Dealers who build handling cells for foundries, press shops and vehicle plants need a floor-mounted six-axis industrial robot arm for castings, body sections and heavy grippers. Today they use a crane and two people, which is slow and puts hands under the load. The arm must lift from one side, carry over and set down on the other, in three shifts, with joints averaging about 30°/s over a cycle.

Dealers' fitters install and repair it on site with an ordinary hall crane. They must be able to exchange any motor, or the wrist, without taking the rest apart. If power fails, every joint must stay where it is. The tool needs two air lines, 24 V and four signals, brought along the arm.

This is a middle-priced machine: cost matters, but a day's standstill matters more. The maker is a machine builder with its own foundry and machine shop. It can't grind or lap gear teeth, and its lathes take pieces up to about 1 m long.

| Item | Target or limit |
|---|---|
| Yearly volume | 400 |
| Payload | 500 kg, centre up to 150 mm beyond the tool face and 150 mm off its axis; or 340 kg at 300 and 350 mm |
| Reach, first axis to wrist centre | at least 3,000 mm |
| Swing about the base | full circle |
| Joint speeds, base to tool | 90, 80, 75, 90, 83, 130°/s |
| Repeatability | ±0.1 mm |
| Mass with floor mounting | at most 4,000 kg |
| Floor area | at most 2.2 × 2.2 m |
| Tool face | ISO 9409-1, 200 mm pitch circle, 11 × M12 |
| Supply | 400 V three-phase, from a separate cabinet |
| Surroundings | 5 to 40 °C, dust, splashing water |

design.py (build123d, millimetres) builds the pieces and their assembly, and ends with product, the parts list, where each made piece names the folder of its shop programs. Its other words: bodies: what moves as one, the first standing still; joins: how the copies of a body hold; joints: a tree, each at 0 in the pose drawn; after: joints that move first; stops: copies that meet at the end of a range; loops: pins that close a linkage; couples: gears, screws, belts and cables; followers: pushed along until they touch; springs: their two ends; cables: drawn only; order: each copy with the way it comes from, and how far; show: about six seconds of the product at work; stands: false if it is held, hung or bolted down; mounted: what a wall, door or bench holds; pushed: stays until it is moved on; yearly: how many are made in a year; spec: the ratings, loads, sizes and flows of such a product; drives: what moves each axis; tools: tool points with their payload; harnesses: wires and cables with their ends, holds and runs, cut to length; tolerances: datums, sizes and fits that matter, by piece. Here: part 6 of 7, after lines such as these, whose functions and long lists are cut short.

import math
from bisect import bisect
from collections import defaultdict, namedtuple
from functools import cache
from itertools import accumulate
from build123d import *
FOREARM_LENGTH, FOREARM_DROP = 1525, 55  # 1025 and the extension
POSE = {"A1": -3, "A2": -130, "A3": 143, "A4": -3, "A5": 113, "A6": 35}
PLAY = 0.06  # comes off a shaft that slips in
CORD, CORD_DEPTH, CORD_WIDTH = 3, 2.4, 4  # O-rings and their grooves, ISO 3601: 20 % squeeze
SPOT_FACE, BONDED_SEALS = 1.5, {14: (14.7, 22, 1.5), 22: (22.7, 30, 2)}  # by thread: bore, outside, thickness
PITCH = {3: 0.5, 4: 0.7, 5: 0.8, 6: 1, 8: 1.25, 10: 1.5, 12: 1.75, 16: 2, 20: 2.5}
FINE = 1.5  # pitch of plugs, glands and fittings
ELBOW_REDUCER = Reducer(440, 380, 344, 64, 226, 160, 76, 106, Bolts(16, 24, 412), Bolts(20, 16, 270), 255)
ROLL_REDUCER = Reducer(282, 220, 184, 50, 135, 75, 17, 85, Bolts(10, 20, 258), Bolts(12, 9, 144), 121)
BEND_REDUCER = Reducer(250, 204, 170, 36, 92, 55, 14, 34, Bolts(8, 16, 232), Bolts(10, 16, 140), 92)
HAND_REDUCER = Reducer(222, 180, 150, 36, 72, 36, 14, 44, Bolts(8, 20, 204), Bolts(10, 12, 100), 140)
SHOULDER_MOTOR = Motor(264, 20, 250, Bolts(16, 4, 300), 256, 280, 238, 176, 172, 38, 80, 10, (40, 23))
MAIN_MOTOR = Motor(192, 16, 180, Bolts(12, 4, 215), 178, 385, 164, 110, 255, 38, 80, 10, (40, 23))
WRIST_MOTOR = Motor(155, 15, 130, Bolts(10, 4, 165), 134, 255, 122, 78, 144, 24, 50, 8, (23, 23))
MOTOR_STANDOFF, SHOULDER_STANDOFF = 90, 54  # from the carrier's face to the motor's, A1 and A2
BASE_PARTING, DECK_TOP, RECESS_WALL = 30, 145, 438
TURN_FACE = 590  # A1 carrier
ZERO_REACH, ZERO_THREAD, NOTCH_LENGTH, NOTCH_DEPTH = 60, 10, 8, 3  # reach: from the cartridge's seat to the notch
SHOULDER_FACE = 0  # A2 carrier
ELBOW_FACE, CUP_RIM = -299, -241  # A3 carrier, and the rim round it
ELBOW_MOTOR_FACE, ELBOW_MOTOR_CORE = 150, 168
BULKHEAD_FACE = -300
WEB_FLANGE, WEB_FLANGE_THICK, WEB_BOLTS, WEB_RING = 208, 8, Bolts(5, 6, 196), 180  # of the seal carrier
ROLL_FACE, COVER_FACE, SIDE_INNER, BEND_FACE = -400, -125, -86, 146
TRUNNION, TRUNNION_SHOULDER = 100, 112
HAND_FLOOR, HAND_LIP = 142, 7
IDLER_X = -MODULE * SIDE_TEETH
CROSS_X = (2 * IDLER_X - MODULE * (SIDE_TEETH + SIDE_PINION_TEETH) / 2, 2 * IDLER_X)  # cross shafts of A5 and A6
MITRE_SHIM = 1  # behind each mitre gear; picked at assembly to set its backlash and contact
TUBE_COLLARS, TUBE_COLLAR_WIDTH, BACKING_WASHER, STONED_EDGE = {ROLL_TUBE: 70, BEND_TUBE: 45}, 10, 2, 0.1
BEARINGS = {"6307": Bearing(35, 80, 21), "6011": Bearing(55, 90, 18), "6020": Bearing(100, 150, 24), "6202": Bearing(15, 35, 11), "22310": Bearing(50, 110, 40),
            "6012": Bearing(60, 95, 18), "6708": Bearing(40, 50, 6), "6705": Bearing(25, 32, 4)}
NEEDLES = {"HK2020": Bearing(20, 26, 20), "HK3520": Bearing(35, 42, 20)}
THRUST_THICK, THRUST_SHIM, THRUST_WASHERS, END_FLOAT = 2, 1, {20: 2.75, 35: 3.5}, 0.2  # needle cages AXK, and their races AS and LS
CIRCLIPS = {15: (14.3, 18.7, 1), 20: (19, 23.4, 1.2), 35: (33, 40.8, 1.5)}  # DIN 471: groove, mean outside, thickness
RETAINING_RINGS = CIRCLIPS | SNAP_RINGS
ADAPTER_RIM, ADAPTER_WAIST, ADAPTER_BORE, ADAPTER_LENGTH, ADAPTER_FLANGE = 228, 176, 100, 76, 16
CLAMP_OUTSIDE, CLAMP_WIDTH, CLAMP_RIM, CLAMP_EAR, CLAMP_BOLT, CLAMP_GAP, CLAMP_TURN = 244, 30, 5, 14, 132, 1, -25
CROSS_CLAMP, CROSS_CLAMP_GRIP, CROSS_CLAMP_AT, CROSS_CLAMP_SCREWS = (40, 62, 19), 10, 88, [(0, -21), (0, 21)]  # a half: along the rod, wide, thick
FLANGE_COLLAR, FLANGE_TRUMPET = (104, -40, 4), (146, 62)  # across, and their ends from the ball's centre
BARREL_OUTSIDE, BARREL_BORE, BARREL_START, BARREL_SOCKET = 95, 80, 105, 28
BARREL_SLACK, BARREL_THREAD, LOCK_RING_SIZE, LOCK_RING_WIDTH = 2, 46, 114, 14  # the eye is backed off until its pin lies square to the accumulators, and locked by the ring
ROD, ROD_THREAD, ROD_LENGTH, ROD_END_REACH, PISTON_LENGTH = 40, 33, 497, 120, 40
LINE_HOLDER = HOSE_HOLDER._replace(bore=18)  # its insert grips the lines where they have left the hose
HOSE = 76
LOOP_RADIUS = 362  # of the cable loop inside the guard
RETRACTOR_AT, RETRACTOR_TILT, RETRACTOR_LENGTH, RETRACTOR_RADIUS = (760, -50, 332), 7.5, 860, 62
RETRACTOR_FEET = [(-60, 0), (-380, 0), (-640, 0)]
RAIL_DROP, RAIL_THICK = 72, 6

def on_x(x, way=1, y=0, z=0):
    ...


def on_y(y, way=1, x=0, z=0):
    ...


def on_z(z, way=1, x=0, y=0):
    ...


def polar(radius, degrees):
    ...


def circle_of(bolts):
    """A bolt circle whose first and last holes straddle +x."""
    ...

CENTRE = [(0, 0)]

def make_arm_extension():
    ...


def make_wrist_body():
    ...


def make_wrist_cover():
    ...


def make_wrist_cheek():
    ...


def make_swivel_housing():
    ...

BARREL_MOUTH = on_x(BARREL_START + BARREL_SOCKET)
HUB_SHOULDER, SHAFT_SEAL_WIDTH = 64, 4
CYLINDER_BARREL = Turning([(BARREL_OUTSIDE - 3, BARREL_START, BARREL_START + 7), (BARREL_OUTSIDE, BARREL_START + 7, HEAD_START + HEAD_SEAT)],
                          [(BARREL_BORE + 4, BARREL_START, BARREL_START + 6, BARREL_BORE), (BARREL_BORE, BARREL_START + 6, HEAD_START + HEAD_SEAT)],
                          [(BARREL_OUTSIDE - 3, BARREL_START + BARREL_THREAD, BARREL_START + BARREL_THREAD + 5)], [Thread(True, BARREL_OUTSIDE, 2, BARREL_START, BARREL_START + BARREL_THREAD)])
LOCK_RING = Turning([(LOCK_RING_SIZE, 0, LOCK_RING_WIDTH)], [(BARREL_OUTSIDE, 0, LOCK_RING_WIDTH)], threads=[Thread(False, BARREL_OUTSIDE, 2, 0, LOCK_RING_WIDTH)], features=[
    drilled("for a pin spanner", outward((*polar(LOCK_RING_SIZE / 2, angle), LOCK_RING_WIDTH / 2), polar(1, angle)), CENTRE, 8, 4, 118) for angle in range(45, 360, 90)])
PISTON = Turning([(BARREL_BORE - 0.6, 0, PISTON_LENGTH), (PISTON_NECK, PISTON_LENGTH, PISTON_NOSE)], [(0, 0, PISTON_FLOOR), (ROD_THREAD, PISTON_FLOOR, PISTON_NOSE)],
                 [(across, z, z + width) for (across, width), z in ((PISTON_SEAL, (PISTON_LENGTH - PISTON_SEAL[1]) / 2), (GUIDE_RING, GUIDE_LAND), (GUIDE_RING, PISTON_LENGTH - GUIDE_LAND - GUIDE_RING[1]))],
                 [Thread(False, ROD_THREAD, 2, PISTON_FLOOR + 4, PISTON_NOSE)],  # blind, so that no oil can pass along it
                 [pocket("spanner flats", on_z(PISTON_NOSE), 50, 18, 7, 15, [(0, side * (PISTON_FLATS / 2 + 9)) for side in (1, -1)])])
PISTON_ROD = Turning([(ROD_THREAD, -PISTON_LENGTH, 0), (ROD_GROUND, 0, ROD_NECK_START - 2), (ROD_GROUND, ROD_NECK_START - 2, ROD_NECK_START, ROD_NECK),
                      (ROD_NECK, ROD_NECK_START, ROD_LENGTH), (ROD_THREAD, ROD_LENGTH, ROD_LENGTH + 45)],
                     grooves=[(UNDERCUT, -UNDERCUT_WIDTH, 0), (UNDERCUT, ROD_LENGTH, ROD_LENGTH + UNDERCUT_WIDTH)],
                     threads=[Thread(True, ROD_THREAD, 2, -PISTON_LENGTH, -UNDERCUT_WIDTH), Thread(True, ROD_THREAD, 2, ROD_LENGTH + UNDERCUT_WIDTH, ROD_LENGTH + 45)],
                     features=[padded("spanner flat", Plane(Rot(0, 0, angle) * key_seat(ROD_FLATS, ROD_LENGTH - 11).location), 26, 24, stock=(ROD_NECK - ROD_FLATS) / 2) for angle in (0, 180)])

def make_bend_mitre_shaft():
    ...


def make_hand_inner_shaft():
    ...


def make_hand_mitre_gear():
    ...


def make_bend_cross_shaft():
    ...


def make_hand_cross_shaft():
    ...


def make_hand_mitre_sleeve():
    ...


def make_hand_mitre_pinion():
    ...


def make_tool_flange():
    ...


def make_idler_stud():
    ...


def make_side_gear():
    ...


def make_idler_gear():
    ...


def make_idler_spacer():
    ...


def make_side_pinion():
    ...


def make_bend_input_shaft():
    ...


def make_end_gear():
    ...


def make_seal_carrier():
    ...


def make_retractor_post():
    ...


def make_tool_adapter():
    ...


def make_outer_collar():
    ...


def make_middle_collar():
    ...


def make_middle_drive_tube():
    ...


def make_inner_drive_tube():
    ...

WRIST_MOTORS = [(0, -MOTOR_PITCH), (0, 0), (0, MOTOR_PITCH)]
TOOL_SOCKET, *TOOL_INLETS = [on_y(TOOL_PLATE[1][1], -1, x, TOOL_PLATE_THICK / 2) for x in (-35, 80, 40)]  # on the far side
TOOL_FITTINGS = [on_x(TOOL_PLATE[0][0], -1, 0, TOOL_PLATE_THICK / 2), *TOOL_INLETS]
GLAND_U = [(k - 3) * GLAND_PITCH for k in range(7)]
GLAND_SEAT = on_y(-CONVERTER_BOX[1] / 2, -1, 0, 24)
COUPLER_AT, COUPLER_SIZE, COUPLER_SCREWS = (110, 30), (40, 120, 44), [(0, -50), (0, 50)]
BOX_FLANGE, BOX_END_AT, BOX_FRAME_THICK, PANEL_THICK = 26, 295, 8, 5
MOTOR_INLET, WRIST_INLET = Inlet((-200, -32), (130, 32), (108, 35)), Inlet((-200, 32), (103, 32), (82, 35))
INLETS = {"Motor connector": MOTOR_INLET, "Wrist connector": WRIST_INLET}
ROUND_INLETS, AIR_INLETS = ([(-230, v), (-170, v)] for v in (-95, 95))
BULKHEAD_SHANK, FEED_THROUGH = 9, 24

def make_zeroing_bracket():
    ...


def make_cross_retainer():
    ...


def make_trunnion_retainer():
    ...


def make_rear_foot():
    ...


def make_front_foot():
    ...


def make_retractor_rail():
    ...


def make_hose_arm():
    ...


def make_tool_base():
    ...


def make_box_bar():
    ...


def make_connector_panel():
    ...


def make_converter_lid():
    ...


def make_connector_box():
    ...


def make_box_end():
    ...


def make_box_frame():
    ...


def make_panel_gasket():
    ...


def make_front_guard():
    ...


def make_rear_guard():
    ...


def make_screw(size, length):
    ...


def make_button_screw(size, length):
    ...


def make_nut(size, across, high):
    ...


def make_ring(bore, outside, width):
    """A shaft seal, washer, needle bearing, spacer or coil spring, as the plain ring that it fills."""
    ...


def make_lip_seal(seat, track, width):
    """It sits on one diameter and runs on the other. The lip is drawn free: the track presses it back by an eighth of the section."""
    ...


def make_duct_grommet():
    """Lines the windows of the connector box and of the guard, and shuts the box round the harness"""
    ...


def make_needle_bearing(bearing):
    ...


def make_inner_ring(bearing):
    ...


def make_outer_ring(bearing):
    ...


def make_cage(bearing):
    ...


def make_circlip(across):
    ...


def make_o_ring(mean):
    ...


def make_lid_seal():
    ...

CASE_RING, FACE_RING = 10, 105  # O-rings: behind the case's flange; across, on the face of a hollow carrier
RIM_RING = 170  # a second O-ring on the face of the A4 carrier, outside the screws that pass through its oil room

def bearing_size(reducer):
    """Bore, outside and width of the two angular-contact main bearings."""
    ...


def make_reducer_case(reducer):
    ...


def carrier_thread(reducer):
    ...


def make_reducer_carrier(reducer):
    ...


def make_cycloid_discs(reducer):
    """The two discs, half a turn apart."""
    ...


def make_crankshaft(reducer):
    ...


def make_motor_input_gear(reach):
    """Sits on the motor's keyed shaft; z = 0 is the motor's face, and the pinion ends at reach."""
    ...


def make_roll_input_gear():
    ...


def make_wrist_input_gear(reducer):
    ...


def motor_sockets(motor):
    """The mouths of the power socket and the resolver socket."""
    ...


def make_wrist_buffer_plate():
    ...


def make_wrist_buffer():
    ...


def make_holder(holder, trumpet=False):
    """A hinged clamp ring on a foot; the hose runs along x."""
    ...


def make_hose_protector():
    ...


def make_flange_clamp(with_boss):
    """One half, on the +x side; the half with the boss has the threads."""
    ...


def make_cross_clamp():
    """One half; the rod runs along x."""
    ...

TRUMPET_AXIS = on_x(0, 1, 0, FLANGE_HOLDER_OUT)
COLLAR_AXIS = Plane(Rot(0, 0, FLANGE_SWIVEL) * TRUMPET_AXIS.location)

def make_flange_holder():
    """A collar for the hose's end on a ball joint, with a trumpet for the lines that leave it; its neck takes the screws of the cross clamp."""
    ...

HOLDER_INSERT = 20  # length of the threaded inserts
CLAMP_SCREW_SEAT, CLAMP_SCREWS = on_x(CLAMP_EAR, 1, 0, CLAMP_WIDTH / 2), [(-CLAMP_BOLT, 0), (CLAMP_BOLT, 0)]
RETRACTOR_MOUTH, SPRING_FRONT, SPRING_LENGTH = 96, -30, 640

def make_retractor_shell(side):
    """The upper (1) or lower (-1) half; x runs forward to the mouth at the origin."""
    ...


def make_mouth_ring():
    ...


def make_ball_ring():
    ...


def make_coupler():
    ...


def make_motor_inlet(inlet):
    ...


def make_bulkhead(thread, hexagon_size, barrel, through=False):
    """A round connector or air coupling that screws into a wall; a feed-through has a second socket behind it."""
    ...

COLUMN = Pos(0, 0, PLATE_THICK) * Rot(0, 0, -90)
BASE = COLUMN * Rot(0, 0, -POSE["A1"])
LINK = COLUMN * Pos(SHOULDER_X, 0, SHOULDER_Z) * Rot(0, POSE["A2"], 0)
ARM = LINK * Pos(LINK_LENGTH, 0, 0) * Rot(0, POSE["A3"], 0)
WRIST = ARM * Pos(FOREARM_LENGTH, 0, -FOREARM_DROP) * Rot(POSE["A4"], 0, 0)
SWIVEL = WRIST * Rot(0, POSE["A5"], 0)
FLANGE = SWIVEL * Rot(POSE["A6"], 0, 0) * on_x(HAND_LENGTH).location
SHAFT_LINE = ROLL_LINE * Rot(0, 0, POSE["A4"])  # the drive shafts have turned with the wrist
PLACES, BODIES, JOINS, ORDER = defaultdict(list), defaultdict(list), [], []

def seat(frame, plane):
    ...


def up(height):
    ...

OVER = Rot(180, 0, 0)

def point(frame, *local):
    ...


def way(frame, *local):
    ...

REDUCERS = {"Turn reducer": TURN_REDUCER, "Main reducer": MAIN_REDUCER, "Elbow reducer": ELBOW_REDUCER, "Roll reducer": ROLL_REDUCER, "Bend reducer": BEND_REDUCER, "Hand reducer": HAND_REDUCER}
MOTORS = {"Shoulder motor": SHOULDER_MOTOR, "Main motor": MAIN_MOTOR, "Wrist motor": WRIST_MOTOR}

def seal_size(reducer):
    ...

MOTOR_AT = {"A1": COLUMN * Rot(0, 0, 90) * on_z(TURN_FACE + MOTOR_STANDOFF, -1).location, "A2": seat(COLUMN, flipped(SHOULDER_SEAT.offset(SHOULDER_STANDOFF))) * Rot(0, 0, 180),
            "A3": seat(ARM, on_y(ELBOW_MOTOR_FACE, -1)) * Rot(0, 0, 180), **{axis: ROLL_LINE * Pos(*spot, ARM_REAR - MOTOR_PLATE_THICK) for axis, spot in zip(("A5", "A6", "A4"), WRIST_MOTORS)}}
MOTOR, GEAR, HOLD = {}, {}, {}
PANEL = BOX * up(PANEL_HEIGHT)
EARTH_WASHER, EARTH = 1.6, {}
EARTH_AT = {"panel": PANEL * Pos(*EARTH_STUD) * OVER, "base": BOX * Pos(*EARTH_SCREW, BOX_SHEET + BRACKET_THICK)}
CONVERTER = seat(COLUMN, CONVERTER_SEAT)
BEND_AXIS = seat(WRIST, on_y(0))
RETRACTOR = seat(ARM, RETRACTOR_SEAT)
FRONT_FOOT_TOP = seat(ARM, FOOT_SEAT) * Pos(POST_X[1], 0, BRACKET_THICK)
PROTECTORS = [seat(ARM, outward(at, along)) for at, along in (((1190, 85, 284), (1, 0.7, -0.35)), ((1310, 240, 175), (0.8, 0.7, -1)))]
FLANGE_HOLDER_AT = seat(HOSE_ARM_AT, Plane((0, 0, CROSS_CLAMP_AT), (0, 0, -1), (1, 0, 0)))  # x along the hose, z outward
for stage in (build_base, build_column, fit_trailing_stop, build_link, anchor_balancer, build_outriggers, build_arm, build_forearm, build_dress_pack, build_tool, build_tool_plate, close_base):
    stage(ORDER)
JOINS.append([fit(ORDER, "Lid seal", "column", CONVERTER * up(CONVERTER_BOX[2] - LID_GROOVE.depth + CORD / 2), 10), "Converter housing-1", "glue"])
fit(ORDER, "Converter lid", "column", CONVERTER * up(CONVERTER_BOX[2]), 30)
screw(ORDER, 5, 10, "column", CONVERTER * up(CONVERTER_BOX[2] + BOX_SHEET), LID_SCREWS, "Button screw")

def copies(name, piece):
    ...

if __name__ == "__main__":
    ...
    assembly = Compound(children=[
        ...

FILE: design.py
        *copies("Bearing 6012 outer ring", make_outer_ring(BEARINGS["6012"])),  # Bearing 6012 outer ring
        *copies("Bearing 6012 cage", make_cage(BEARINGS["6012"])),  # Bearing 6012 cage
        *copies("Backing washer", make_ring(60.1, 75, BACKING_WASHER)),  # Backing washer
        *copies("Outer collar", make_outer_collar()),  # Outer collar
        *copies("Middle drive tube", make_middle_drive_tube()),  # Middle drive tube
        *copies("Bearing 6708 inner ring", make_inner_ring(BEARINGS["6708"])),  # Bearing 6708 inner ring
        *copies("Bearing 6708 outer ring", make_outer_ring(BEARINGS["6708"])),  # Bearing 6708 outer ring
        *copies("Bearing 6708 cage", make_cage(BEARINGS["6708"])),  # Bearing 6708 cage
        *copies("Middle collar", make_middle_collar()),  # Middle collar
        *copies("Inner drive tube", make_inner_drive_tube()),  # Inner drive tube
        *copies("Bearing 6705 inner ring", make_inner_ring(BEARINGS["6705"])),  # Bearing 6705 inner ring
        *copies("Bearing 6705 outer ring", make_outer_ring(BEARINGS["6705"])),  # Bearing 6705 outer ring
        *copies("Bearing 6705 cage", make_cage(BEARINGS["6705"])),  # Bearing 6705 cage
        *copies("Circlip 25", make_circlip(25)),  # Circlip 25
        *copies("Elbow reducer input gear", make_motor_input_gear(ELBOW_MOTOR_FACE - ELBOW_FACE - ELBOW_REDUCER.length - 2)),  # Elbow reducer input gear
        *copies("Arm extension", make_arm_extension()),  # Arm extension
        *copies("Roll reducer case", make_reducer_case(ROLL_REDUCER)),  # Roll reducer case
        *copies("Roll reducer main bearing", make_ring(*bearing_size(ROLL_REDUCER))),  # Roll reducer main bearing
        *copies("Roll reducer seal", make_lip_seal(*seal_size(ROLL_REDUCER))),  # Roll reducer seal
        *copies("Roll reducer carrier", make_reducer_carrier(ROLL_REDUCER)),  # Roll reducer carrier
        *copies("Roll reducer discs", make_cycloid_discs(ROLL_REDUCER)),  # Roll reducer discs
        *copies("Roll reducer crankshaft", make_crankshaft(ROLL_REDUCER)),  # Roll reducer crankshaft
        *copies("Roll reducer input gear", make_roll_input_gear()),  # Roll reducer input gear
        *copies("Roll reducer case O-ring", make_o_ring(ROLL_REDUCER.case - CORD_DEPTH)),  # Roll reducer case O-ring
        *copies("Roll reducer face O-ring", make_o_ring(FACE_RING)),  # Roll reducer face O-ring
        *copies("Roll reducer rim O-ring", make_o_ring(RIM_RING)),  # Roll reducer rim O-ring
        *copies("Painted screw M10x90", make_screw(10, 90)),  # Painted screw M10x90
        *copies("Middle shaft seal", make_ring(35 - PLAY, 42.2, SHAFT_SEAL_WIDTH)),  # Middle shaft seal
        *copies("Wrist body", make_wrist_body()),  # Wrist body

        *copies("Wrist buffer plate", make_wrist_buffer_plate()),  # Wrist buffer plate
        *copies("Wrist buffer", make_wrist_buffer()),  # Wrist buffer
        *copies("Bend mitre shaft", make_bend_mitre_shaft()),  # Bend mitre shaft
        *copies("Mitre shim 35", make_ring(35.1, 45, MITRE_SHIM)),  # Mitre shim 35
        *copies("Mitre shim 20", make_ring(20.1, 28, MITRE_SHIM)),  # Mitre shim 20
        *copies("Bearing 6307 inner ring", make_inner_ring(BEARINGS["6307"])),  # Bearing 6307 inner ring
        *copies("Bearing 6307 outer ring", make_outer_ring(BEARINGS["6307"])),  # Bearing 6307 outer ring
        *copies("Bearing 6307 cage", make_cage(BEARINGS["6307"])),  # Bearing 6307 cage
        *copies("Inner shaft seal", make_ring(20, 26.2, SHAFT_SEAL_WIDTH)),  # Inner shaft seal
        *copies("Needle bearing HK2020", make_needle_bearing(NEEDLES["HK2020"])),  # Needle bearing HK2020
        *copies("Hand inner shaft", make_hand_inner_shaft()),  # Hand inner shaft
        *copies("Hand mitre gear", make_hand_mitre_gear()),  # Hand mitre gear
        *copies("Thrust washer 20", make_ring(20.1, 35, THRUST_WASHERS[20])),  # Thrust washer 20
        *copies("Thrust bearing 20", make_ring(20.1, 35, THRUST_THICK)),  # Thrust bearing 20
        *copies("Circlip 20", make_circlip(20)),  # Circlip 20
        *copies("Bend cross shaft", make_bend_cross_shaft()),  # Bend cross shaft
        *copies("Hand cross shaft", make_hand_cross_shaft()),  # Hand cross shaft
        *copies("Cross retainer", make_cross_retainer()),  # Cross retainer
        *copies("Trunnion seal", make_ring(TRUNNION_SHOULDER, 140.3, 12)),  # Trunnion seal
        *copies("Swivel housing", make_swivel_housing()),  # Swivel housing
        *copies("Hand mitre sleeve", make_hand_mitre_sleeve()),  # Hand mitre sleeve
        *copies("Hand mitre pinion", make_hand_mitre_pinion()),  # Hand mitre pinion
        *copies("Hand reducer case", make_reducer_case(HAND_REDUCER)),  # Hand reducer case
        *copies("Hand reducer main bearing", make_ring(*bearing_size(HAND_REDUCER))),  # Hand reducer main bearing
        *copies("Hand reducer seal", make_lip_seal(*seal_size(HAND_REDUCER))),  # Hand reducer seal
        *copies("Hand reducer carrier", make_reducer_carrier(HAND_REDUCER)),  # Hand reducer carrier
        *copies("Hand reducer discs", make_cycloid_discs(HAND_REDUCER)),  # Hand reducer discs
        *copies("Hand reducer crankshaft", make_crankshaft(HAND_REDUCER)),  # Hand reducer crankshaft
        *copies("Hand reducer input gear", make_wrist_input_gear(HAND_REDUCER)),  # Hand reducer input gear
        *copies("Hand reducer case O-ring", make_o_ring(HAND_REDUCER.case - CORD_DEPTH)),  # Hand reducer case O-ring
        *copies("Painted screw M8x45", make_screw(8, 45)),  # Painted screw M8x45
        *copies("Bend reducer case", make_reducer_case(BEND_REDUCER)),  # Bend reducer case
        *copies("Bend reducer main bearing", make_ring(*bearing_size(BEND_REDUCER))),  # Bend reducer main bearing
        *copies("Bend reducer seal", make_lip_seal(*seal_size(BEND_REDUCER))),  # Bend reducer seal
        *copies("Bend reducer carrier", make_reducer_carrier(BEND_REDUCER)),  # Bend reducer carrier
        *copies("Bend reducer discs", make_cycloid_discs(BEND_REDUCER)),  # Bend reducer discs
        *copies("Bend reducer crankshaft", make_crankshaft(BEND_REDUCER)),  # Bend reducer crankshaft
        *copies("Bend reducer input gear", make_wrist_input_gear(BEND_REDUCER)),  # Bend reducer input gear
        *copies("Bend reducer case O-ring", make_o_ring(BEND_REDUCER.case - CORD_DEPTH)),  # Bend reducer case O-ring
        *copies("Tool flange", make_tool_flange()),  # Tool flange
        *copies("Screw M10x50", make_screw(10, 50)),  # Screw M10x50
        *copies("Wrist cheek", make_wrist_cheek()),  # Wrist cheek
        *copies("Bearing 6020 inner ring", make_inner_ring(BEARINGS["6020"])),  # Bearing 6020 inner ring
        *copies("Bearing 6020 outer ring", make_outer_ring(BEARINGS["6020"])),  # Bearing 6020 outer ring
        *copies("Bearing 6020 cage", make_cage(BEARINGS["6020"])),  # Bearing 6020 cage
        *copies("Trunnion retainer", make_trunnion_retainer()),  # Trunnion retainer
        *copies("Button screw M3x8", make_button_screw(3, 8)),  # Button screw M3x8
        *copies("Idler stud", make_idler_stud()),  # Idler stud
        *copies("Side gear", make_side_gear()),  # Side gear
        *copies("Idler gear", make_idler_gear()),  # Idler gear
        *copies("Bearing 6202 inner ring", make_inner_ring(BEARINGS["6202"])),  # Bearing 6202 inner ring
        *copies("Bearing 6202 outer ring", make_outer_ring(BEARINGS["6202"])),  # Bearing 6202 outer ring
        *copies("Bearing 6202 cage", make_cage(BEARINGS["6202"])),  # Bearing 6202 cage
        *copies("Idler spacer", make_idler_spacer()),  # Idler spacer
        *copies("Side pinion", make_side_pinion()),  # Side pinion
        *copies("Circlip 15", make_circlip(15)),  # Circlip 15
        *copies("Bend input shaft", make_bend_input_shaft()),  # Bend input shaft
        *copies("End gear", make_end_gear()),  # End gear
        *copies("Wrist cover", make_wrist_cover()),  # Wrist cover
        *copies("Screw M12x160", make_screw(12, 160)),  # Screw M12x160
        *copies("Seal carrier", make_seal_carrier()),  # Seal carrier
        *copies("Outer shaft seal", make_ring(62, 80.2, 10)),  # Outer shaft seal
        *copies("Carrier O-ring", make_o_ring(WEB_RING)),  # Carrier O-ring
        *copies("Screw M5x20", make_screw(5, 20)),  # Screw M5x20
        *copies("Zeroing bracket", make_zeroing_bracket()),  # Zeroing bracket
        *copies("Painted screw M10x40", make_screw(10, 40)),  # Painted screw M10x40
        *copies("Rear foot", make_rear_foot()),  # Rear foot
        *copies("Retractor post", make_retractor_post()),  # Retractor post
        *copies("Screw M8x25", make_screw(8, 25)),  # Screw M8x25
        *copies("Line holder", make_holder(LINE_HOLDER)),  # Line holder
        *copies("Front foot", make_front_foot()),  # Front foot
        *copies("Media coupler", make_coupler()),  # Media coupler
        *copies("Retractor rail", make_retractor_rail()),  # Retractor rail
        *copies("Retractor lower shell", make_retractor_shell(-1)),  # Retractor lower shell
        *copies("Retractor upper shell", make_retractor_shell(1)),  # Retractor upper shell
        *copies("Retractor mouth ring", make_mouth_ring()),  # Retractor mouth ring
        *copies("Retractor ball ring", make_ball_ring()),  # Retractor ball ring
        *copies("Retractor spring", make_ring(88, 100, SPRING_LENGTH)),  # Retractor spring
        *copies("Retractor spring seat", make_ring(HOSE, 2 * RETRACTOR_RADIUS - 12, 30)),  # Retractor spring seat
        *copies("Retractor screw", make_screw(5, 25)),  # Retractor screw
        *copies("Screw M8x16", make_screw(8, 16)),  # Screw M8x16
        *copies("Hose protector", make_hose_protector()),  # Hose protector
        *copies("Flange clamp with boss", make_flange_clamp(True)),  # Flange clamp with boss
        *copies("Flange clamp", make_flange_clamp(False)),  # Flange clamp
        *copies("Hose arm", make_hose_arm()),  # Hose arm
        *copies("Cross clamp", make_cross_clamp()),  # Cross clamp
        *copies("Screw M8x45", make_screw(8, 45)),  # Screw M8x45
        *copies("Screw M12x25", make_screw(12, 25)),  # Screw M12x25
        *copies("Flange trumpet holder", make_flange_holder()),  # Flange trumpet holder
        *copies("Tool adapter", make_tool_adapter()),  # Tool adapter
        *copies("Screw M12x30", make_screw(12, 30)),  # Screw M12x30
        *copies("Tool base", make_tool_base()),  # Tool base
        *copies("Air coupling", make_bulkhead(14, 24, 24)),  # Air coupling
        *copies("Rear guard", make_rear_guard()),  # Rear guard
        *copies("Button screw M6x10", make_button_screw(6, 10)),  # Button screw M6x10
        *copies("Connector box", make_connector_box()),  # Connector box
        *copies("Box end", make_box_end()),  # Box end
        *copies("Box frame", make_box_frame()),  # Box frame
        *copies("Panel gasket", make_panel_gasket()),  # Panel gasket
        *copies("Box bar", make_box_bar()),  # Box bar
        *copies("Earth washer", make_ring(8.4, 16, EARTH_WASHER)),  # Earth washer
        *copies("Earth screw M8x10", make_screw(8, 10)),  # Earth screw M8x10
        *copies("Duct grommet", make_duct_grommet()),  # Duct grommet
        *copies("Connector panel", make_connector_panel()),  # Connector panel
        *copies("Motor connector", make_motor_inlet(MOTOR_INLET)),  # Motor connector
        *copies("Wrist connector", make_motor_inlet(WRIST_INLET)),  # Wrist connector
        *copies("Button screw M4x10", make_button_screw(4, 10)),  # Button screw M4x10
        *copies("Round connector", make_bulkhead(20, 24, 17, through=True)),  # Round connector
        *copies("Earth screw M8x20", make_screw(8, 20)),  # Earth screw M8x20
        *copies("Nut M8", make_nut(8, 13, 6.8)),  # Nut M8
        *copies("Button screw M5x14", make_button_screw(5, 14)),  # Button screw M5x14
        *copies("Front guard", make_front_guard()),  # Front guard
        *copies("Lid seal", make_lid_seal()),  # Lid seal
        *copies("Converter lid", make_converter_lid()),  # Converter lid
    ])


# ---------------------------------------------------------------- the product
ORANGE, BLACK, HOSE_BLUE = "#d65a20 paint", "#17181a paint", "#1d3480 plastic"
IRON, ALLOY, PLATE, WELDABLE, GEAR_STEEL, SHAFT_STEEL = "ductile iron", "aluminium A356", "mild steel S235", "structural steel S355", "case-hardening steel 16MnCr5", "alloy steel 42CrMo4"
MADE = [
    (IRON, ORANGE, "Base frame, Rotating column, Link arm, Wrist body, Wrist cheek, Swivel housing"),
    (IRON, BLACK, "Cylinder eye"),
    (ALLOY, ORANGE, "Arm housing, Arm extension, Wrist cover"),
    ("aluminium 6061-T6", ORANGE, "Rear plate, Tool adapter"),
    ("aluminium 6061-T6", "#45463f paint", "Tool base"),
    ("aluminium 6061-T6", BLACK, "Converter housing"),
    (PLATE, "#26282a paint", "Floor plate, Plate angle"),
    (PLATE, BLACK, "Front guard, Rear guard, Connector box, Box end, Box frame, Connector panel, Converter lid, Outrigger, Rear foot, Front foot"),
    (PLATE, "#667480 paint", "Retractor rail"),
    (PLATE, ORANGE, "Zeroing bracket"),
    (PLATE, "blackened steel", "Hub retainer, Cross retainer, Trunnion retainer"),
    (PLATE, "zinc steel", "Box bar"),
    ("aluminium 6061-T6", "aluminium", "Seal carrier"),
    (WELDABLE, BLACK, "Cylinder barrel, Lock ring, Cylinder head, Cylinder gland, Eye cap"),
    (WELDABLE, "blackened steel", "Outer drive tube, Middle drive tube, Inner drive tube, Outer collar, Middle collar, Piston, Pivot spacer, Idler spacer, Trailing stop, Stop guide"),
    (GEAR_STEEL, "steel", "Rear wheel, Short pinion, Long pinion, Side gear, End gear, Side pinion, Idler gear, Bend mitre shaft, Hand mitre gear, Bend cross shaft, Hand cross shaft, "
                          "Hand mitre sleeve, Hand mitre pinion, Bend hub, Hand inner shaft"),
    ("hardened shaft steel", "steel", "Bend input shaft"),
    (SHAFT_STEEL, "blackened steel", "Roll hub, Hand coupling, Idler stud, Tool flange, Pivot pin, Crank pin"),
    (SHAFT_STEEL, "chrome", "Piston rod"),
    ("free-cutting steel 11SMnPb30", "zinc steel", "Retractor post, Hose arm"),
    ("foam", "#e8e4d4 plastic", "Buffer, Stop pad"),  # microcellular polyurethane
    ("rubber EPDM", "black rubber", "Panel gasket"),
    ("FR4", "green plastic", "Converter board"),
]
PIECES = {name: {"folder": name.lower().replace(" ", "_"), "material": material, "finish": finish} for material, finish, names in MADE for name in names.split(", ")}


def thread(male, size, pitch, at, depth, spots=CENTRE):
    return [{"male": male, "d": size, "pitch": pitch, "from": list(at.from_local_coords((u, v, 0))), "to": list(at.from_local_coords((u, v, -depth)))} for u, v in spots]


def bought(name, what, finish, material, grams, **more):
    PIECES[name] = {"bought": what, "finish": finish, "material": material, "grams": grams, **more}


for name, turning in (("Piston", PISTON), ("Piston rod", PISTON_ROD), ("Cylinder barrel", CYLINDER_BARREL), ("Lock ring", LOCK_RING)):
    PIECES[name]["threads"] = [entry for t in turning.threads for entry in thread(t.male, t.d, t.pitch, on_z(t.end), t.end - t.start)]
PIECES["Cylinder eye"]["threads"] = thread(False, BARREL_OUTSIDE, 2, BARREL_MOUTH, BARREL_SOCKET + BARREL_SLACK - 5)
for name in PLACES:
    kind, _, size = name.rpartition(" ")
    if standard := {"Screw": "ISO4762", "Painted screw": "ISO4762", "Earth screw": "ISO4762", "Button screw": "ISO7380", "Set screw": "ISO4026"}.get(kind):
        PIECES[name] = {"bought": f"{standard} {size}"} | ({"finish": ORANGE} if kind == "Painted screw" else {})
PIECES |= {name: {"bought": what} for name, what in (("Jack screw", "ISO4017 M20x100"), ("Dowel", "ISO2338 12x24"), ("Washer", "ISO7089 M10"), ("Earth washer", "ISO7089 M8"),
                                                     ("Nut M8", "ISO4032 M8"))}

# Rated output torque at 15 rpm (starting and stopping: 2.5 times that; momentary: five times) and rated tilting moment (momentary: twice that) in N m, and kilograms of the parts.
# At full reach the robot and its load tilt the bearings of A1 with 42 kNm, and those of A4 with 6.3.
# The counterbalancer and the weights tilt those of A2 with 23 kNm at rest, 31 on a fast stroke, 40 while A1 swings at its rated torque as well, and 48 at its peak.
REDUCER_PARTS = ("case", "carrier", "discs", "crankshaft", "main bearing", "input gear")
REDUCER_DATA = [(8800, 58000, 57.5, 102, 47, 4.8, 8.7, 2.5), (12500, 40000, 63, 81, 72, 5, 7.1, 2.6), (11500, 17000, 38, 61, 72, 4.6, 2.3, 1.9),
                (3200, 6500, 21, 12, 8.3, 0.61, 0.81, 0.87), (1800, 3600, 8.3, 7.4, 5.4, 0.6, 0.44, 0.5), (1200, 3000, 5.7, 5.2, 2.5, 0.4, 0.35, 0.39)]
for (name, reducer), (torque, tilt, *masses) in zip(REDUCERS.items(), REDUCER_DATA):
    what = f"two-stage cycloidal reducer {reducer.ratio}:1, {torque} Nm at 15 rpm, with input gear and main bearings for a tilting moment of {tilt} Nm"
    for part, kilos in zip(REDUCER_PARTS, masses):
        bought(f"{name} {part}", what, ORANGE if part == "case" else "steel", "steel", round(1000 * kilos))
    bought(f"{name} seal", what, "black rubber", "rubber FKM", round(5 * masses[1]))
    for part, across in (("case O-ring", reducer.case), ("face O-ring", FACE_RING), ("rim O-ring", RIM_RING)):
        if f"{name} {part}" in PLACES:
            bought(f"{name} {part}", what, "black rubber", "rubber NBR", round(across / 36))
    if reducer is not ROLL_REDUCER:
        bolts = reducer.carrier_bolts
        PIECES[f"{name} carrier"]["threads"] = thread(False, bolts.size, PITCH[bolts.size], Plane.XY, carrier_thread(reducer), circle_of(bolts))
BEARING_SHARES = (("inner ring", 0.29), ("cage", 0.24), ("outer ring", 0.47))
for name, kilos, bearing, what in (("Shoulder motor", 70, 350, "AC servo motor 400 V 15 kW, 95 Nm and 48 A at standstill, 240 Nm peak, with 24 V brake, resolver and shaft seal"),
                                   ("Main motor", 55, 350, "AC servo motor 400 V 11 kW, 70 Nm and 35 A at standstill, 200 Nm peak, with 24 V brake, resolver and shaft seal"),
                                   ("Wrist motor", 19, 130, "AC servo motor 400 V 4.5 kW, 20 Nm and 10 A at standstill, 60 Nm peak, with 24 V brake, resolver and shaft seal")):
    for part, finish, material, share in (("housing", BLACK, "aluminium", 0.18), ("stator", "copper", "steel", 0.38), ("rotor", "steel", "steel", 0.31), ("brake", "blackened steel", "steel", 0.09),
                                          ("resolver", "zinc steel", "steel", 0.025)):
        bought(f"{name} {part}", what, finish, material, round(1000 * kilos * share))
    for which, share in BEARING_SHARES:
        bought(f"{name} bearing {which}", what, "steel", "steel", round(bearing * share))
    bought(f"{name} O-ring", what, "black rubber", "rubber NBR", round(MOTORS[name].spigot / 36))
    bought(f"{name} shaft seal", what, "black rubber", "rubber FKM", round(MOTORS[name].shaft / 3))
    if name != "Wrist motor":
        PIECES[f"{name} rotor"]["threads"] = thread(False, 12, PITCH[12], on_z(MOTORS[name].reach), 28)
BEARING_KINDS = {"22310": "spherical roller"} | dict.fromkeys(("6012", "6708", "6705"), "sealed deep-groove ball")
for (number, size), grams in zip(BEARINGS.items(), (460, 390, 1250, 45, 1850, 420, 23, 7)):
    for which, share in BEARING_SHARES:
        bought(f"Bearing {number} {which}", f"{BEARING_KINDS.get(number, 'deep-groove ball')} bearing {number}, {size.bore}x{size.outside}x{size.width}", "steel", "steel", round(grams * share))
bought("Needle bearing HK2020", "drawn-cup needle bearing HK2020, 20x26x20", "steel", "steel", 24)
bought("Needle bearing HK3520", "drawn-cup needle bearing HK3520, 35x42x20", "steel", "steel", 44)
bought("Thrust bearing 20", "needle thrust bearing AXK2035, 20x35x2", "steel", "steel", 5)
bought("Thrust bearing 35", "needle thrust bearing AXK3552, 35x52x2", "steel", "steel", 10)
bought("Thrust washer 20", "hardened and ground bearing washer LS2035, 20x35x2.75", "steel", "steel", 14)
bought("Thrust washer 35", "hardened and ground bearing washer LS3552, 35x52x3.5", "steel", "steel", 32)
bought("Thrust shim 35", "hardened bearing washer AS3552, 35x52x1", "steel", "steel", 9)
bought("Mitre shim 35", "shim washer DIN 988 35x45x1", "steel", "steel", 5)
bought("Mitre shim 20", "shim washer DIN 988 20x28x1", "steel", "steel", 2.4)
bought("Backing washer", "shim washer DIN 988 60x75x2", "steel", "steel", 25)
bought("Slide washer", "PTFE-lined thrust washer 35x47x1.5", "bronze", "bronze", 9)
bought("Buffer sleeve", "spacer 10.5x14x10", "zinc steel", "steel", 5)
bought("Wrist buffer plate", "polyurethane stop buffer 50x12 with stud M8", "zinc steel", "steel", 34, threads=thread(True, 8, PITCH[8], Plane.XY, 9))
bought("Wrist buffer", PIECES["Wrist buffer plate"]["bought"], "black rubber", "polyurethane rubber", 24)
for across, grams in zip(RETAINING_RINGS, (0.8, 1.3, 4, 1.2)):
    bought(f"Circlip {across}", f"retaining clip {'DIN 471' if across in CIRCLIPS else 'SW'} {across}", "blackened steel", "spring steel", grams, flexible=True)
bought("Diamond pin", "diamond locating pin 12x24, hardened, with a press-in shank", "steel", "steel", 18)
bought("Key", "parallel key DIN 6885 A 6x6x16", "steel", "steel", 4)
bought("Long key", "parallel key DIN 6885 A 6x6x28", "steel", "steel", 7.5)
for name, what, grams in (("Filling valve", "non-return filling valve M14x1.5 with cap, 630 bar", 55), ("Burst plug", "screw plug with rupture disc M14x1.5, 400 bar", 55),
                          ("Let-off valve", "needle valve M14x1.5 with hose nipple and cap, 630 bar", 60), ("Screw plug", "screw plug DIN 908 M14x1.5", 19)):
    bought(name, what, "zinc steel", "steel", grams, threads=thread(True, 14, FINE, Plane.XY, 12))
for (size, (bore, outside, thick)), grams in zip(BONDED_SEALS.items(), (2, 4)):
    bought(f"Bonded seal M{size}", f"bonded sealing washer {bore}x{outside}x{thick}, steel with NBR lip", "zinc steel", "steel", grams)
bought("Grease nipple", "grease nipple DIN 71412 A M10x1", "zinc steel", "steel", 7, threads=thread(True, 10, 1, Plane.XY, 5.5))
bought("Oil plug", "screw plug DIN 906 M18x1.5, magnetic", "zinc steel", "steel", 16, threads=thread(True, 18, FINE, Plane.XY, 10))
bought("Input seal", "radial shaft seal 45x65x8", "black rubber", "rubber FKM", 25)
bought("Hub seal", "radial shaft seal 64x80x8", "black rubber", "rubber FKM", 27)
bought("Pivot seal", "radial shaft seal 60x85x8", "black rubber", "rubber NBR", 35)
bought("Carrier O-ring", "O-ring 177x3", "black rubber", "rubber NBR", 5)
bought("Trunnion seal", "radial shaft seal 112x140x12", "black rubber", "rubber FKM", 110)
bought("Outer shaft seal", "radial shaft seal 62x80x10", "black rubber", "rubber FKM", 38)
bought("Middle shaft seal", "radial shaft seal G 35x42x4", "black rubber", "rubber NBR", 3)
bought("Inner shaft seal", "radial shaft seal G 20x26x4", "black rubber", "rubber NBR", 1.6)
bought("Lid seal", "endless foam cord 3 mm, 620 long", "black rubber", "EPDM foam", 1)
bought("Piston seal", "piston seal 80x68x12 with back-up rings, 400 bar", "black rubber", "rubber NBR", 20)
bought("Guide ring", "slit piston guide ring 80x77x6.3, bronze-filled", "#6b4a2b plastic", "PTFE", 7, flexible=True)
bought("Rod seal", "rod seal 40x50x10 with back-up ring, 400 bar", "black rubber", "rubber NBR", 8)
bought("Rod bush", "PTFE-lined wrapped bush 40x44x30, ISO 3547", "bronze", "bronze", 60)
bought("Wiper", "rod wiper seal 40x50x7", "black rubber", "rubber NBR", 7)
bought("Gland O-ring", "O-ring 54.6x3", "black rubber", "rubber NBR", 2)
bought("Bellows", "rubber bellows for a 40 mm rod, 100 to 500 long, cuffs 110 and 52", "black rubber", "rubber NBR", 260)
bought("Large band clamp", "worm-drive hose clip DIN 3017, 100-120 x 9", "stainless steel", "stainless steel", 28, flexible=True)
bought("Small band clamp", "worm-drive hose clip DIN 3017, 40-60 x 9", "stainless steel", "stainless steel", 18, flexible=True)
bought("Accumulator", "diaphragm accumulator 3.5 l, 400 bar, nitrogen, M22x1.5", BLACK, "steel", 13000, threads=thread(True, 22, FINE, Plane.XY, 14))
bought("Pressure gauge", "pressure gauge 63 mm, 400 bar, M14x1.5", "stainless steel", "stainless steel", 210, threads=thread(True, 14, FINE, Plane.XY, 12))
bought("Gauge dial", PIECES["Pressure gauge"]["bought"], "white paint", "aluminium", 7)
bought("Zeroing cartridge", "mastering gauge cartridge M10 with sprung feeler, 8 mm stroke, and cap", "blackened steel", "steel", 40, threads=thread(True, ZERO_THREAD, PITCH[ZERO_THREAD], Plane.XY, 9))
bought("Zeroing feeler", PIECES["Zeroing cartridge"]["bought"], "steel", "steel", 7)
bought("Rod end", "hydraulic rod end with spherical bearing 50, M33x2", "blackened steel", "steel", 2500, threads=thread(False, ROD_THREAD, 2, on_x(-ROD_END_REACH, -1), 48))
bought("Rod end ring", PIECES["Rod end"]["bought"], "steel", "steel", 1000)
bought("Loop holder", "hinged cable clamp 46", "black plastic", "PA6", 230)
bought("Conduit holder", "hinged conduit clamp 51", "black plastic", "PA6", 190)
bought("Hose holder", "hinged hose clamp 77", "black plastic", "PA6", 360)
bought("Line holder", "hinged hose clamp 77 with rubber cable star", "black plastic", "PA6", 520)
bought("Trumpet holder", "hinged hose clamp 77 with trumpet", "black plastic", "PA6", 620)
bought("Cable holder", "hinged cable clamp 34", "black plastic", "PA6", 90)
bought("Hose protector", "protector ring for 76 mm hose", "black plastic", "PA6", 150)
bought("Flange clamp", "dress-pack flange clamp 220", BLACK, "aluminium", 400)
bought("Flange clamp with boss", "dress-pack flange clamp 220 with arm boss", BLACK, "aluminium", 560,
       threads=thread(False, 8, PITCH[8], CLAMP_SCREW_SEAT, CLAMP_EAR - CLAMP_GAP / 2, CLAMP_SCREWS))
bought("Cross clamp", "dress-pack clamp half for a 25 mm rod", "aluminium", "aluminium", 90)
bought("Flange trumpet holder", "hose end holder 77 with ball joint, trumpet and two inserts M8", "black plastic", "PA6", 590, threads=thread(False, 8, PITCH[8], on_z(CROSS_CLAMP[2], -1), HOLDER_INSERT, CROSS_CLAMP_SCREWS))
for part, finish, material, grams in (("lower shell", "#8493a0 plastic", "PA6", 1500), ("upper shell", "#8493a0 plastic", "PA6", 1300), ("ball ring", "#ddd6c0 plastic", "acetal", 280),
                                      ("mouth ring", "black plastic", "PA6", 55), ("spring", "zinc steel", "spring steel", 1400), ("spring seat", "black plastic", "PA6", 150), ("screw", "zinc steel", "steel", 5)):
    bought(f"Retractor {part}", "hose retractor with spring for 76 mm hose", finish, material, grams)
PIECES["Retractor lower shell"]["threads"] = thread(False, 8, PITCH[8], on_z(-RAIL_DROP, -1), 13, RETRACTOR_FEET)
bought("Media coupler", "media coupling block, two air ports and one M17 socket each side", BLACK, "aluminium", 450)
bought("Motor connector", "heavy-duty connector 24B, bulkhead housing with gasket, IP65, six modules: 4 of 2 x 70 A, 1 of 4 x 40 A, 690 V, and 1 of 6 x 16 A", "grey paint", "aluminium", 480)
bought("Wrist connector", "heavy-duty connector 16B, bulkhead housing with gasket, IP65, four modules: 3 of 4 x 40 A, 690 V, and 1 of 6 x 16 A", "grey paint", "aluminium", 380)
bought("Round connector", "M17 feed-through connector, 8 pins each side, M20x1.5 with O-ring, IP67", "nickel", "brass", 60, threads=thread(True, 20, FINE, Plane.XY, BULKHEAD_SHANK))
bought("Air coupling", "air coupling M14x1.5", "blackened steel", "steel", 50, threads=thread(True, 14, FINE, Plane.XY, BULKHEAD_SHANK))
bought("Cable gland", "EMC cable gland M12x1.5 for 7 mm cable", "nickel", "brass", 14, threads=thread(True, 12, FINE, Plane.XY, 8))
bought("Duct grommet", "split sleeve grommet 180x100x50 with a flexible spout for a 46 mm bundle", "black rubber", "rubber EPDM", 190)
bought("Board spacer", "spacer 3.2x6x8", "white plastic", "PA6", 0.2)

# Shafts and gears inside: body, what it turns in, its axis.
# The wrist is coupled: the motor of A5 also follows A4, and the train of A6 also follows A5. Such a turn is the sum of two hinges in a row, which meet in a bearing's cage
ALONG_Y = on_y(0).location
SPINDLES = [
    ("A1 rotor", "column", COLUMN * up(TURN_FACE + MOTOR_STANDOFF)), ("A2 rotor", "column", MOTOR_AT["A2"] * OVER), ("A3 rotor", "forearm", MOTOR_AT["A3"] * OVER),
    ("A4 shaft", "forearm", SHAFT_LINE * up(BULKHEAD_FACE)), ("A4 rotor", "forearm", MOTOR_AT["A4"]),
    ("A5 input", "wrist", BEND_AXIS), ("A5 front idler", "wrist", BEND_AXIS * Pos(IDLER_X, 0, COVER_FACE)), ("A5 rear idler", "wrist", BEND_AXIS * Pos(CROSS_X[1], 0, COVER_FACE)),
    ("A5 cross", "wrist", BEND_AXIS * Pos(CROSS_X[0], 0, COVER_FACE)), ("A5 shaft", "wrist", seat(WRIST, on_x(ROLL_FACE))),
    ("A5 rotor cage", "forearm", MOTOR_AT["A5"]), ("A5 rotor", "A5 rotor cage", MOTOR_AT["A5"]),
    ("A6 pinion", "swivel", seat(SWIVEL, on_x(HAND_FLOOR))), ("A6 sleeve", "swivel", BEND_AXIS * up(COVER_FACE)),
    *[spindle for body, at in (("A6 idler", BEND_AXIS * Pos(IDLER_X, 0, COVER_FACE)), ("A6 cross", BEND_AXIS * Pos(CROSS_X[1], 0, COVER_FACE)), ("A6 shaft", seat(WRIST, on_x(CROSS_X[0]))))
      for spindle in ((f"{body} cage", "wrist", at), (body, f"{body} cage", at))],
]
AXES = [("A1", "base", "column", COLUMN * up(TURN_FACE)), ("A2", "column", "link arm", LINK * ALONG_Y * up(SHOULDER_FACE)), ("A3", "link arm", "forearm", ARM * ALONG_Y * up(ELBOW_FACE)),
        ("A4", "forearm", "wrist", seat(WRIST, on_x(ROLL_FACE))), ("A5", "wrist", "swivel", BEND_AXIS), ("A6", "swivel", "flange", FLANGE)]
COUPLED = {"A5": {"with": "A4"}, "A6": {"with": "A4"}}  # the motor of A6 also turns with A5


def hinge(name, on, moves, at, **more):
    return {"name": name, "type": "hinge", "on": on, "moves": moves, "at": point(at), "axis": way(at), **more}


def geared(follows, drive, ratio, *between, **more):
    return {"follows": follows, "drive": drive, "ratio": ratio, "between": list(between), **more}


def reduced(follows, axis, ratio):
    return geared(follows, axis, ratio, GEAR[axis]["input gear"], GEAR[axis]["case" if axis in ("A2", "A5") else "crankshaft"], unit=True)


def posed(seconds, *angles):
    return {"move": {axis: angle - POSE[axis] for axis, angle in zip(POSE, angles)}, "seconds": seconds}


# Electrics. The cabinet, with rectifier, servo amplifiers, brake outputs and the two-channel stop circuit, is left out: its cables end at the base.
# Drives: 3 x 400 V from one amplifier an axis, through the motor connector (A1 to A3) and the wrist connector. The windings give 2 Nm/A, and 387 V at 3200 rpm.
# A2 and A3 hold the rated load with under 38 and 29 A, in 16 and 10 mm2; A1 holds no weight, and takes 18 A rms in 6 mm2. They peak at 77, 52 and 61 A, and have M40 plugs.
# A4 to A6 hold that load with under 8.5 A (19 A peak), in 1.5 mm2 through M23 plugs.
# Brakes: 24 V, 1 A each, from the cabinet's brake outputs, on two cores of each motor cable. A stop takes both rails away, and the brakes close.
# Converter: 24 V, 0.3 A and an RS-485 pair through the first round connector to J7. J1 to J6 each excite the resolver of their axis with 7 V, and read it and the winding's sensor.
# Earth: each motor cable has its own core, and the cabinet's 16 mm2 conductor goes to the panel's stud and on to the base frame.
# Tool: 24 V, 1 A and four signals through the second round connector, and two air lines, in the blue hose.
def ahead(hold, distance):
    """A breakout that lies just past a holder."""
    return {"at": list(Vector(HOLD[hold]["at"]) + Vector(HOLD[hold]["along"]) * distance), "along": HOLD[hold]["along"]}


def plug(copy, kind, at, **more):
    return {"on": copy, "by": kind, "at": point(at), "out": way(at), **more}


def led(frame, *points):
    return [point(frame, *local) for local in points]


def cable(kind, across, start, end, nets, amps, first_pin=1):
    colours = ("black", "brown", "grey", "green-yellow", "red 1.5 mm2", "blue 1.5 mm2") if len(nets) == 6 else ("red", "blue", "white", "brown", "green", "yellow", "grey", "pink")
    return {"kind": f"{kind} screened robot cable", "d": across, "from": start, "to": end,
            "cores": [[net, str(first_pin + k), str(k + 1), colour, current] for k, (net, colour, current) in enumerate(zip(nets, colours, amps))]}


PANEL_FACE = PANEL * up(PANEL_THICK)
COUPLER_PORTS = [seat(FRONT_FOOT_TOP * Pos(*COUPLER_AT), on_x(COUPLER_SIZE[0] / 2, 1, y, 27)) for y in (-28, -2, 26)]

RESOLVER_NETS = ("EXC{}_P", "EXC{}_N", "SIN{}_P", "SIN{}_N", "COS{}_P", "COS{}_N", "TEMP{}", "GND")
DATA_NETS = ("+24V", "GND", "+24V", "GND", "DATA_A", "DATA_B", "SYNC")  # a pin fewer, so that its plug fits no resolver's socket
TOOL_NETS = ("TOOL_24V", "TOOL_0V", "TOOL_24V", "TOOL_0V", "TOOL_1", "TOOL_2", "TOOL_3", "TOOL_4")
GLAND_ORDER = (7, 6, 5, 4, 3, 1, 2)  # the board's connectors, from the rear of the robot
GLAND_AT = {number: seat(CONVERTER, GLAND_SEAT) * Pos(u, 0, 7) for number, u in zip(GLAND_ORDER, GLAND_U)}
ENDS = {**{end: plug(f"{name}-1", "heavy-duty 18", PANEL_FACE * Pos(*inlet.at, -12) * OVER, row=way(PANEL, 1, 0, 0), keyed="size of the housing", amps=amps, mm2=mm2)
           for (end, amps, mm2), (name, inlet) in zip((("motors", 70, 16), ("wrist motors", 40, 6)), INLETS.items())},
        **{name: plug(f"Round connector-{k + 2}", "M17 8", PANEL_FACE * Pos(*spot, -FEED_THROUGH) * OVER, keyed=f"coding {k + 1}") for k, (name, spot) in enumerate(zip(("data", "tool in"), ROUND_INLETS))},
        **{f"air in {k + 1}": plug(f"Air coupling-{k + 1 + len(TOOL_FITTINGS)}", "fitting", PANEL_FACE * Pos(*spot, -BULKHEAD_SHANK) * OVER) for k, spot in enumerate(AIR_INLETS)},
        **{name: plug("Media coupler-1", kind, at) for name, kind, at in zip(("air out 1", "air out 2", "tool out"), ("fitting", "fitting", "M17 8"), COUPLER_PORTS)},
        **{f"J{number}": {"board": "Converter board-1", "ref": f"J{number}", "fitted_in_place": True, "keyed": "label and length"} for number in GLAND_ORDER}}
HOLD |= {"box fork": ahead("duct", 80), "column fork": ahead("exit", 70), "tail fork": ahead("tail", 40), "motor fork": ahead("rear foot", 30), "hose end": ahead("elbow hose", 30), "line fork": ahead("lines", 30),
         **{f"gland {number}": {"by": f"Cable gland-{k + 1}", "at": point(at), "along": way(at)} for k, (number, at) in enumerate(GLAND_AT.items())}}
LEADS = [cable("8x0.25", 6.8, "data", "J7", DATA_NETS, [0.15] * 4 + [0.02] * 4), cable("8x0.25", 6.8, "tool in", "tool out", TOOL_NETS, [0.5] * 4 + [0.1] * 4),
         *[{"kind": "PU hose 8x6", "d": 8, "from": f"air in {k}", "to": f"air out {k}"} for k in (1, 2)]]
POWER = {"A1": (MAIN_MOTOR, "4x6+2x1.5", 14, 18), "A2": (SHOULDER_MOTOR, "4x16+2x1.5", 20, 38), "A3": (MAIN_MOTOR, "4x10+2x1.5", 17, 29)}
for number, axis in enumerate(POSE, 1):
    motor, kind, across, amps = POWER.get(axis, (WRIST_MOTOR, "6x1.5", 10, 8.5))
    for name, size, pins, mouth in zip(("power", "resolver"), motor.sockets, (6, 12), motor_sockets(motor)):
        ENDS[f"{axis} {name}"] = plug(MOTOR[axis][2], f"M{size} {pins}", seat(MOTOR_AT[axis], mouth), keyed="label and length", fitted_in_place=number < 3 and name == "resolver")
    LEADS += [cable(kind, across, "motors" if axis in POWER else "wrist motors", f"{axis} power", [f"{axis}_U", f"{axis}_V", f"{axis}_W", "PE", f"{axis}_BRAKE", f"{axis}_BRAKE_0V"],
                    [amps] * 3 + [0, 1, 1], 6 * ((number - 1) % 3) + 1),
              cable("8x0.25", 6.8, f"{axis} resolver", f"J{number}", [net.format(number) for net in RESOLVER_NETS], [0.04] * 8)]

# The loop inside the guard lies on the deck, turns up in a U, and runs back under the column's table
LOOP_FLOOR, LOOP_ROOF, LOOP_TURN = DECK_TOP + 50, TURN_FACE - 40, -80
LOOP_LAID = LOOP_RADIUS - 12
LOOP = [*[(*polar(LOOP_LAID, angle), LOOP_FLOOR) for angle in range(100, LOOP_TURN - 1, -36)], (*polar(LOOP_LAID, LOOP_TURN - 28), (LOOP_FLOOR + LOOP_ROOF) / 2),
        *[(*polar(LOOP_LAID, angle), LOOP_ROOF) for angle in range(LOOP_TURN, 30, 45)]]
ROUTES = [
    ("sleeve", ["box fork", "duct", "deck", *led(BASE, *LOOP), "table", *led(COLUMN, (110, 345, 562), (-70, 348, 645)), "exit", "column fork"]),
    ("conduit 38", ["column fork", *led(COLUMN, (-430, 240, 660), (-500, 0, 660), (-440, -210, 665)), "tail conduit", "side conduit",
                    *led(COLUMN, (180, -462, 660), (335, -420, 670), (455, -368, 755), (498, -332, 895)), "mouth",
                    *led(LINK, (130, -324, -40), (260, -342, -36), (700, -380, 0), (1130, -374, 0)), "cup"]),
    ("sleeve", ["cup", *led(LINK, (1420, -392, 10), (1530, -392, -10), (1545, -335, -100), (1420, -290, -205), (1200, -255, -265)), "elbow conduit",
                *led(FRONT_FOOT_TOP, (300, -175, -45), (380, 0, 10), (300, 190, 34)), "front foot", "rear foot", "motor fork"]),
    ("sleeve", ["column fork", *led(COLUMN, (-420, 305, 672), (-520, 220, 755), (-460, 132, 840)), "tail", "tail fork"]),
    ("dark blue conduit 58", ["column fork", *led(COLUMN, (-520, 270, 670), (-640, 40, 680), (-570, -260, 684)), "tail hose", "side hose",
                         *led(COLUMN, (280, -590, 610), (500, -555, 630), (620, -530, 750), (613, -520, 872)), "lower hose", "upper hose",
                         *led(LINK, (1140, -555, 40), (1330, -540, 95), (1520, -490, 65), (1595, -310, -60), (1510, -200, -170), (1340, -170, -270)), "elbow hose", "hose end"]),
    ("sleeve", ["hose end", "lines", "line fork"]),
    ("ties", ["motors", *led(PANEL, (-120, -27, -158)), "box fork"]),
    *[("ties" if "motors" in end else None, [end, "box fork"]) for end in ("wrist motors", "data", "tool in", "air in 1", "air in 2")],
    *[(None, ["line fork", *led(FRONT_FOOT_TOP, (250 + 10 * k, -40 + 14 * k, 45)), end]) for k, end in enumerate(("air out 1", "air out 2", "tool out"))],
    *[(None, ["motor fork", *led(ARM, (-380, 270, 190), (-340, 370, 40)), f"A3 {name}"]) for name in ("power", "resolver")],
    *[(None, ["motor fork", *led(ARM, (-440, 240, 240), (-560, 285, z - FOREARM_DROP + 60)), f"{axis} {name}"]) for axis, (_, z) in zip(("A5", "A6", "A4"), WRIST_MOTORS) for name in ("power", "resolver")],
    *[(None, ["tail fork", *led(COLUMN, (-200, 240, 900), (-90, 310, 930)), f"{axis} power"]) for axis in ("A1", "A2")],
    *[(None, ["tail fork" if number > 2 else f"A{number} resolver", point(at, 0, 0, 50), f"gland {number}", f"J{number}"]) for number, at in GLAND_AT.items()],
]
CUT_LENGTHS = {
    "A1 resolver > gland 1": 185, "motors > box fork": 375,
    "wrist motors > box fork": 380, "data > box fork": 435, "tool in > box fork": 370, "air in 1 > box fork": 440, "air in 2 > box fork": 380, "box fork > duct": 80, "duct > deck": 320, "deck > table": 2900,
    "table > exit": 500, "exit > column fork": 70, "column fork > tail conduit": 905, "column fork > tail": 555, "column fork > tail hose": 1145, "tail hose > side hose": 435,
    "side hose > lower hose": 1270, "lower hose > upper hose": 718, "upper hose > elbow hose": 1480, "elbow hose > hose end": 30, "hose end > lines": 115, "lines > line fork": 30,
    "line fork > air out 1": 225, "line fork > air out 2": 260, "line fork > tool out": 245,
    "tail > tail fork": 40, "tail fork > A1 power": 535, "tail fork > A2 power": 780, "tail fork > gland 7": 330,
    "tail fork > gland 6": 350, "tail fork > gland 5": 370, "tail fork > gland 4": 395, "tail fork > gland 3": 420, "gland 3 > J3": 66, "gland 4 > J4": 66, "gland 5 > J5": 66,
    "gland 6 > J6": 66, "gland 7 > J7": 66, "tail conduit > side conduit": 345, "side conduit > mouth": 818, "mouth > cup": 1290, "cup > elbow conduit": 930,
    "elbow conduit > front foot": 810, "front foot > rear foot": 565, "rear foot > motor fork": 30, "motor fork > A3 power": 625, "motor fork > A3 resolver": 715,
    "motor fork > A5 power": 860, "motor fork > A5 resolver": 880, "motor fork > A6 power": 695, "motor fork > A6 resolver": 715, "motor fork > A4 power": 565,
    "motor fork > A4 resolver": 585, "gland 1 > J1": 66, "gland 2 > J2": 66, "A2 resolver > gland 2": 440,
}


def run(cover, stations):
    """Writes the cut length in behind each end or hold."""
    names = [station for station in stations if isinstance(station, str)]
    lengths = {start: [CUT_LENGTHS.get(f"{start} > {end}", 0)] for start, end in zip(names, names[1:])}
    via = [entry for station in stations for entry in [station, *lengths.get(str(station), [])]]
    return {"via": via, "cover": cover} if cover else via


EARTH_LEAD = {"name": "Earth lead", "after": "@panel", "runs": [["panel", 330, *led(PANEL, (0, 10, -90)), "base"]], "wires": [["PE", "panel.1", "base.1", "16 mm2 flex green-yellow"]],
              "ends": {where: {"on": EARTH[where], "by": "ring M8", "at": point(at), "out": way(PANEL, 0, -1, 0), "row": way(at)} for where, at in EARTH_AT.items()}}

# The front of the dress pack is exchanged as one, and the retractor pays it out as the wrist turns, so it has no fixed length.
TOOL_HOSE, TOOL_TRUMPET = seat(FLANGE_HOLDER_AT, COLLAR_AXIS), seat(FLANGE_HOLDER_AT, TRUMPET_AXIS)
TOOL_LINES = [(14, "black rubber", TOOL_SOCKET, (0, 12), (236, -128, 68)), (8, "#c9c2ae plastic", TOOL_INLETS[0], (-10, -14), (216, -128, 26)),
              (8, "#c9c2ae plastic", TOOL_INLETS[1], (10, -6), (228, -130, 48))]  # across, finish, socket, place in the trumpet, and the middle of the sag
FRONT_DRESS = [
    {"d": 20, "finish": "black rubber", "through": [["forearm", point(frame, *at), way(frame, *along)] for frame, at, along in (
        (FRONT_FOOT_TOP, (COUPLER_AT[0] - COUPLER_SIZE[0] / 2, COUPLER_AT[1], 27), (-1, 0, 0)), (RETRACTOR, (-880, 30, -170), (-1, 0, 0)), (RETRACTOR, (-975, 15, -85), (0, 0, 1)),
        (RETRACTOR, (-880, 0, 0), (1, 0, 0)), (RETRACTOR, (-780, 0, 0), (1, 0, 0)))]},
    {"d": HOSE, "finish": HOSE_BLUE, "through": [
        *[["forearm", point(RETRACTOR, x, 0, 0), way(RETRACTOR, 1, 0, 0)] for x in (-780, 40)], *[["forearm", point(at), way(at)] for at in PROTECTORS],
        ["wrist", point(WRIST, -120, 284, 60), way(WRIST, 0.42, 0, -1)], *[["flange", point(TOOL_HOSE, 0, 0, z), way(TOOL_HOSE)] for z in FLANGE_COLLAR[1:]]]},
    *[{"d": across, "finish": finish, "through": [["flange", point(TOOL_TRUMPET, *spot, 0), way(TOOL_TRUMPET)], ["flange", point(FLANGE, *sag), way(FLANGE, -0.8, -0.5, 1)],
                                                  ["flange", point(at := seat(FLANGE * up(ADAPTER_LENGTH), socket), 0, 0, 26), way(at, 0, 0, -1)]]} for across, finish, socket, spot, sag in TOOL_LINES],
]
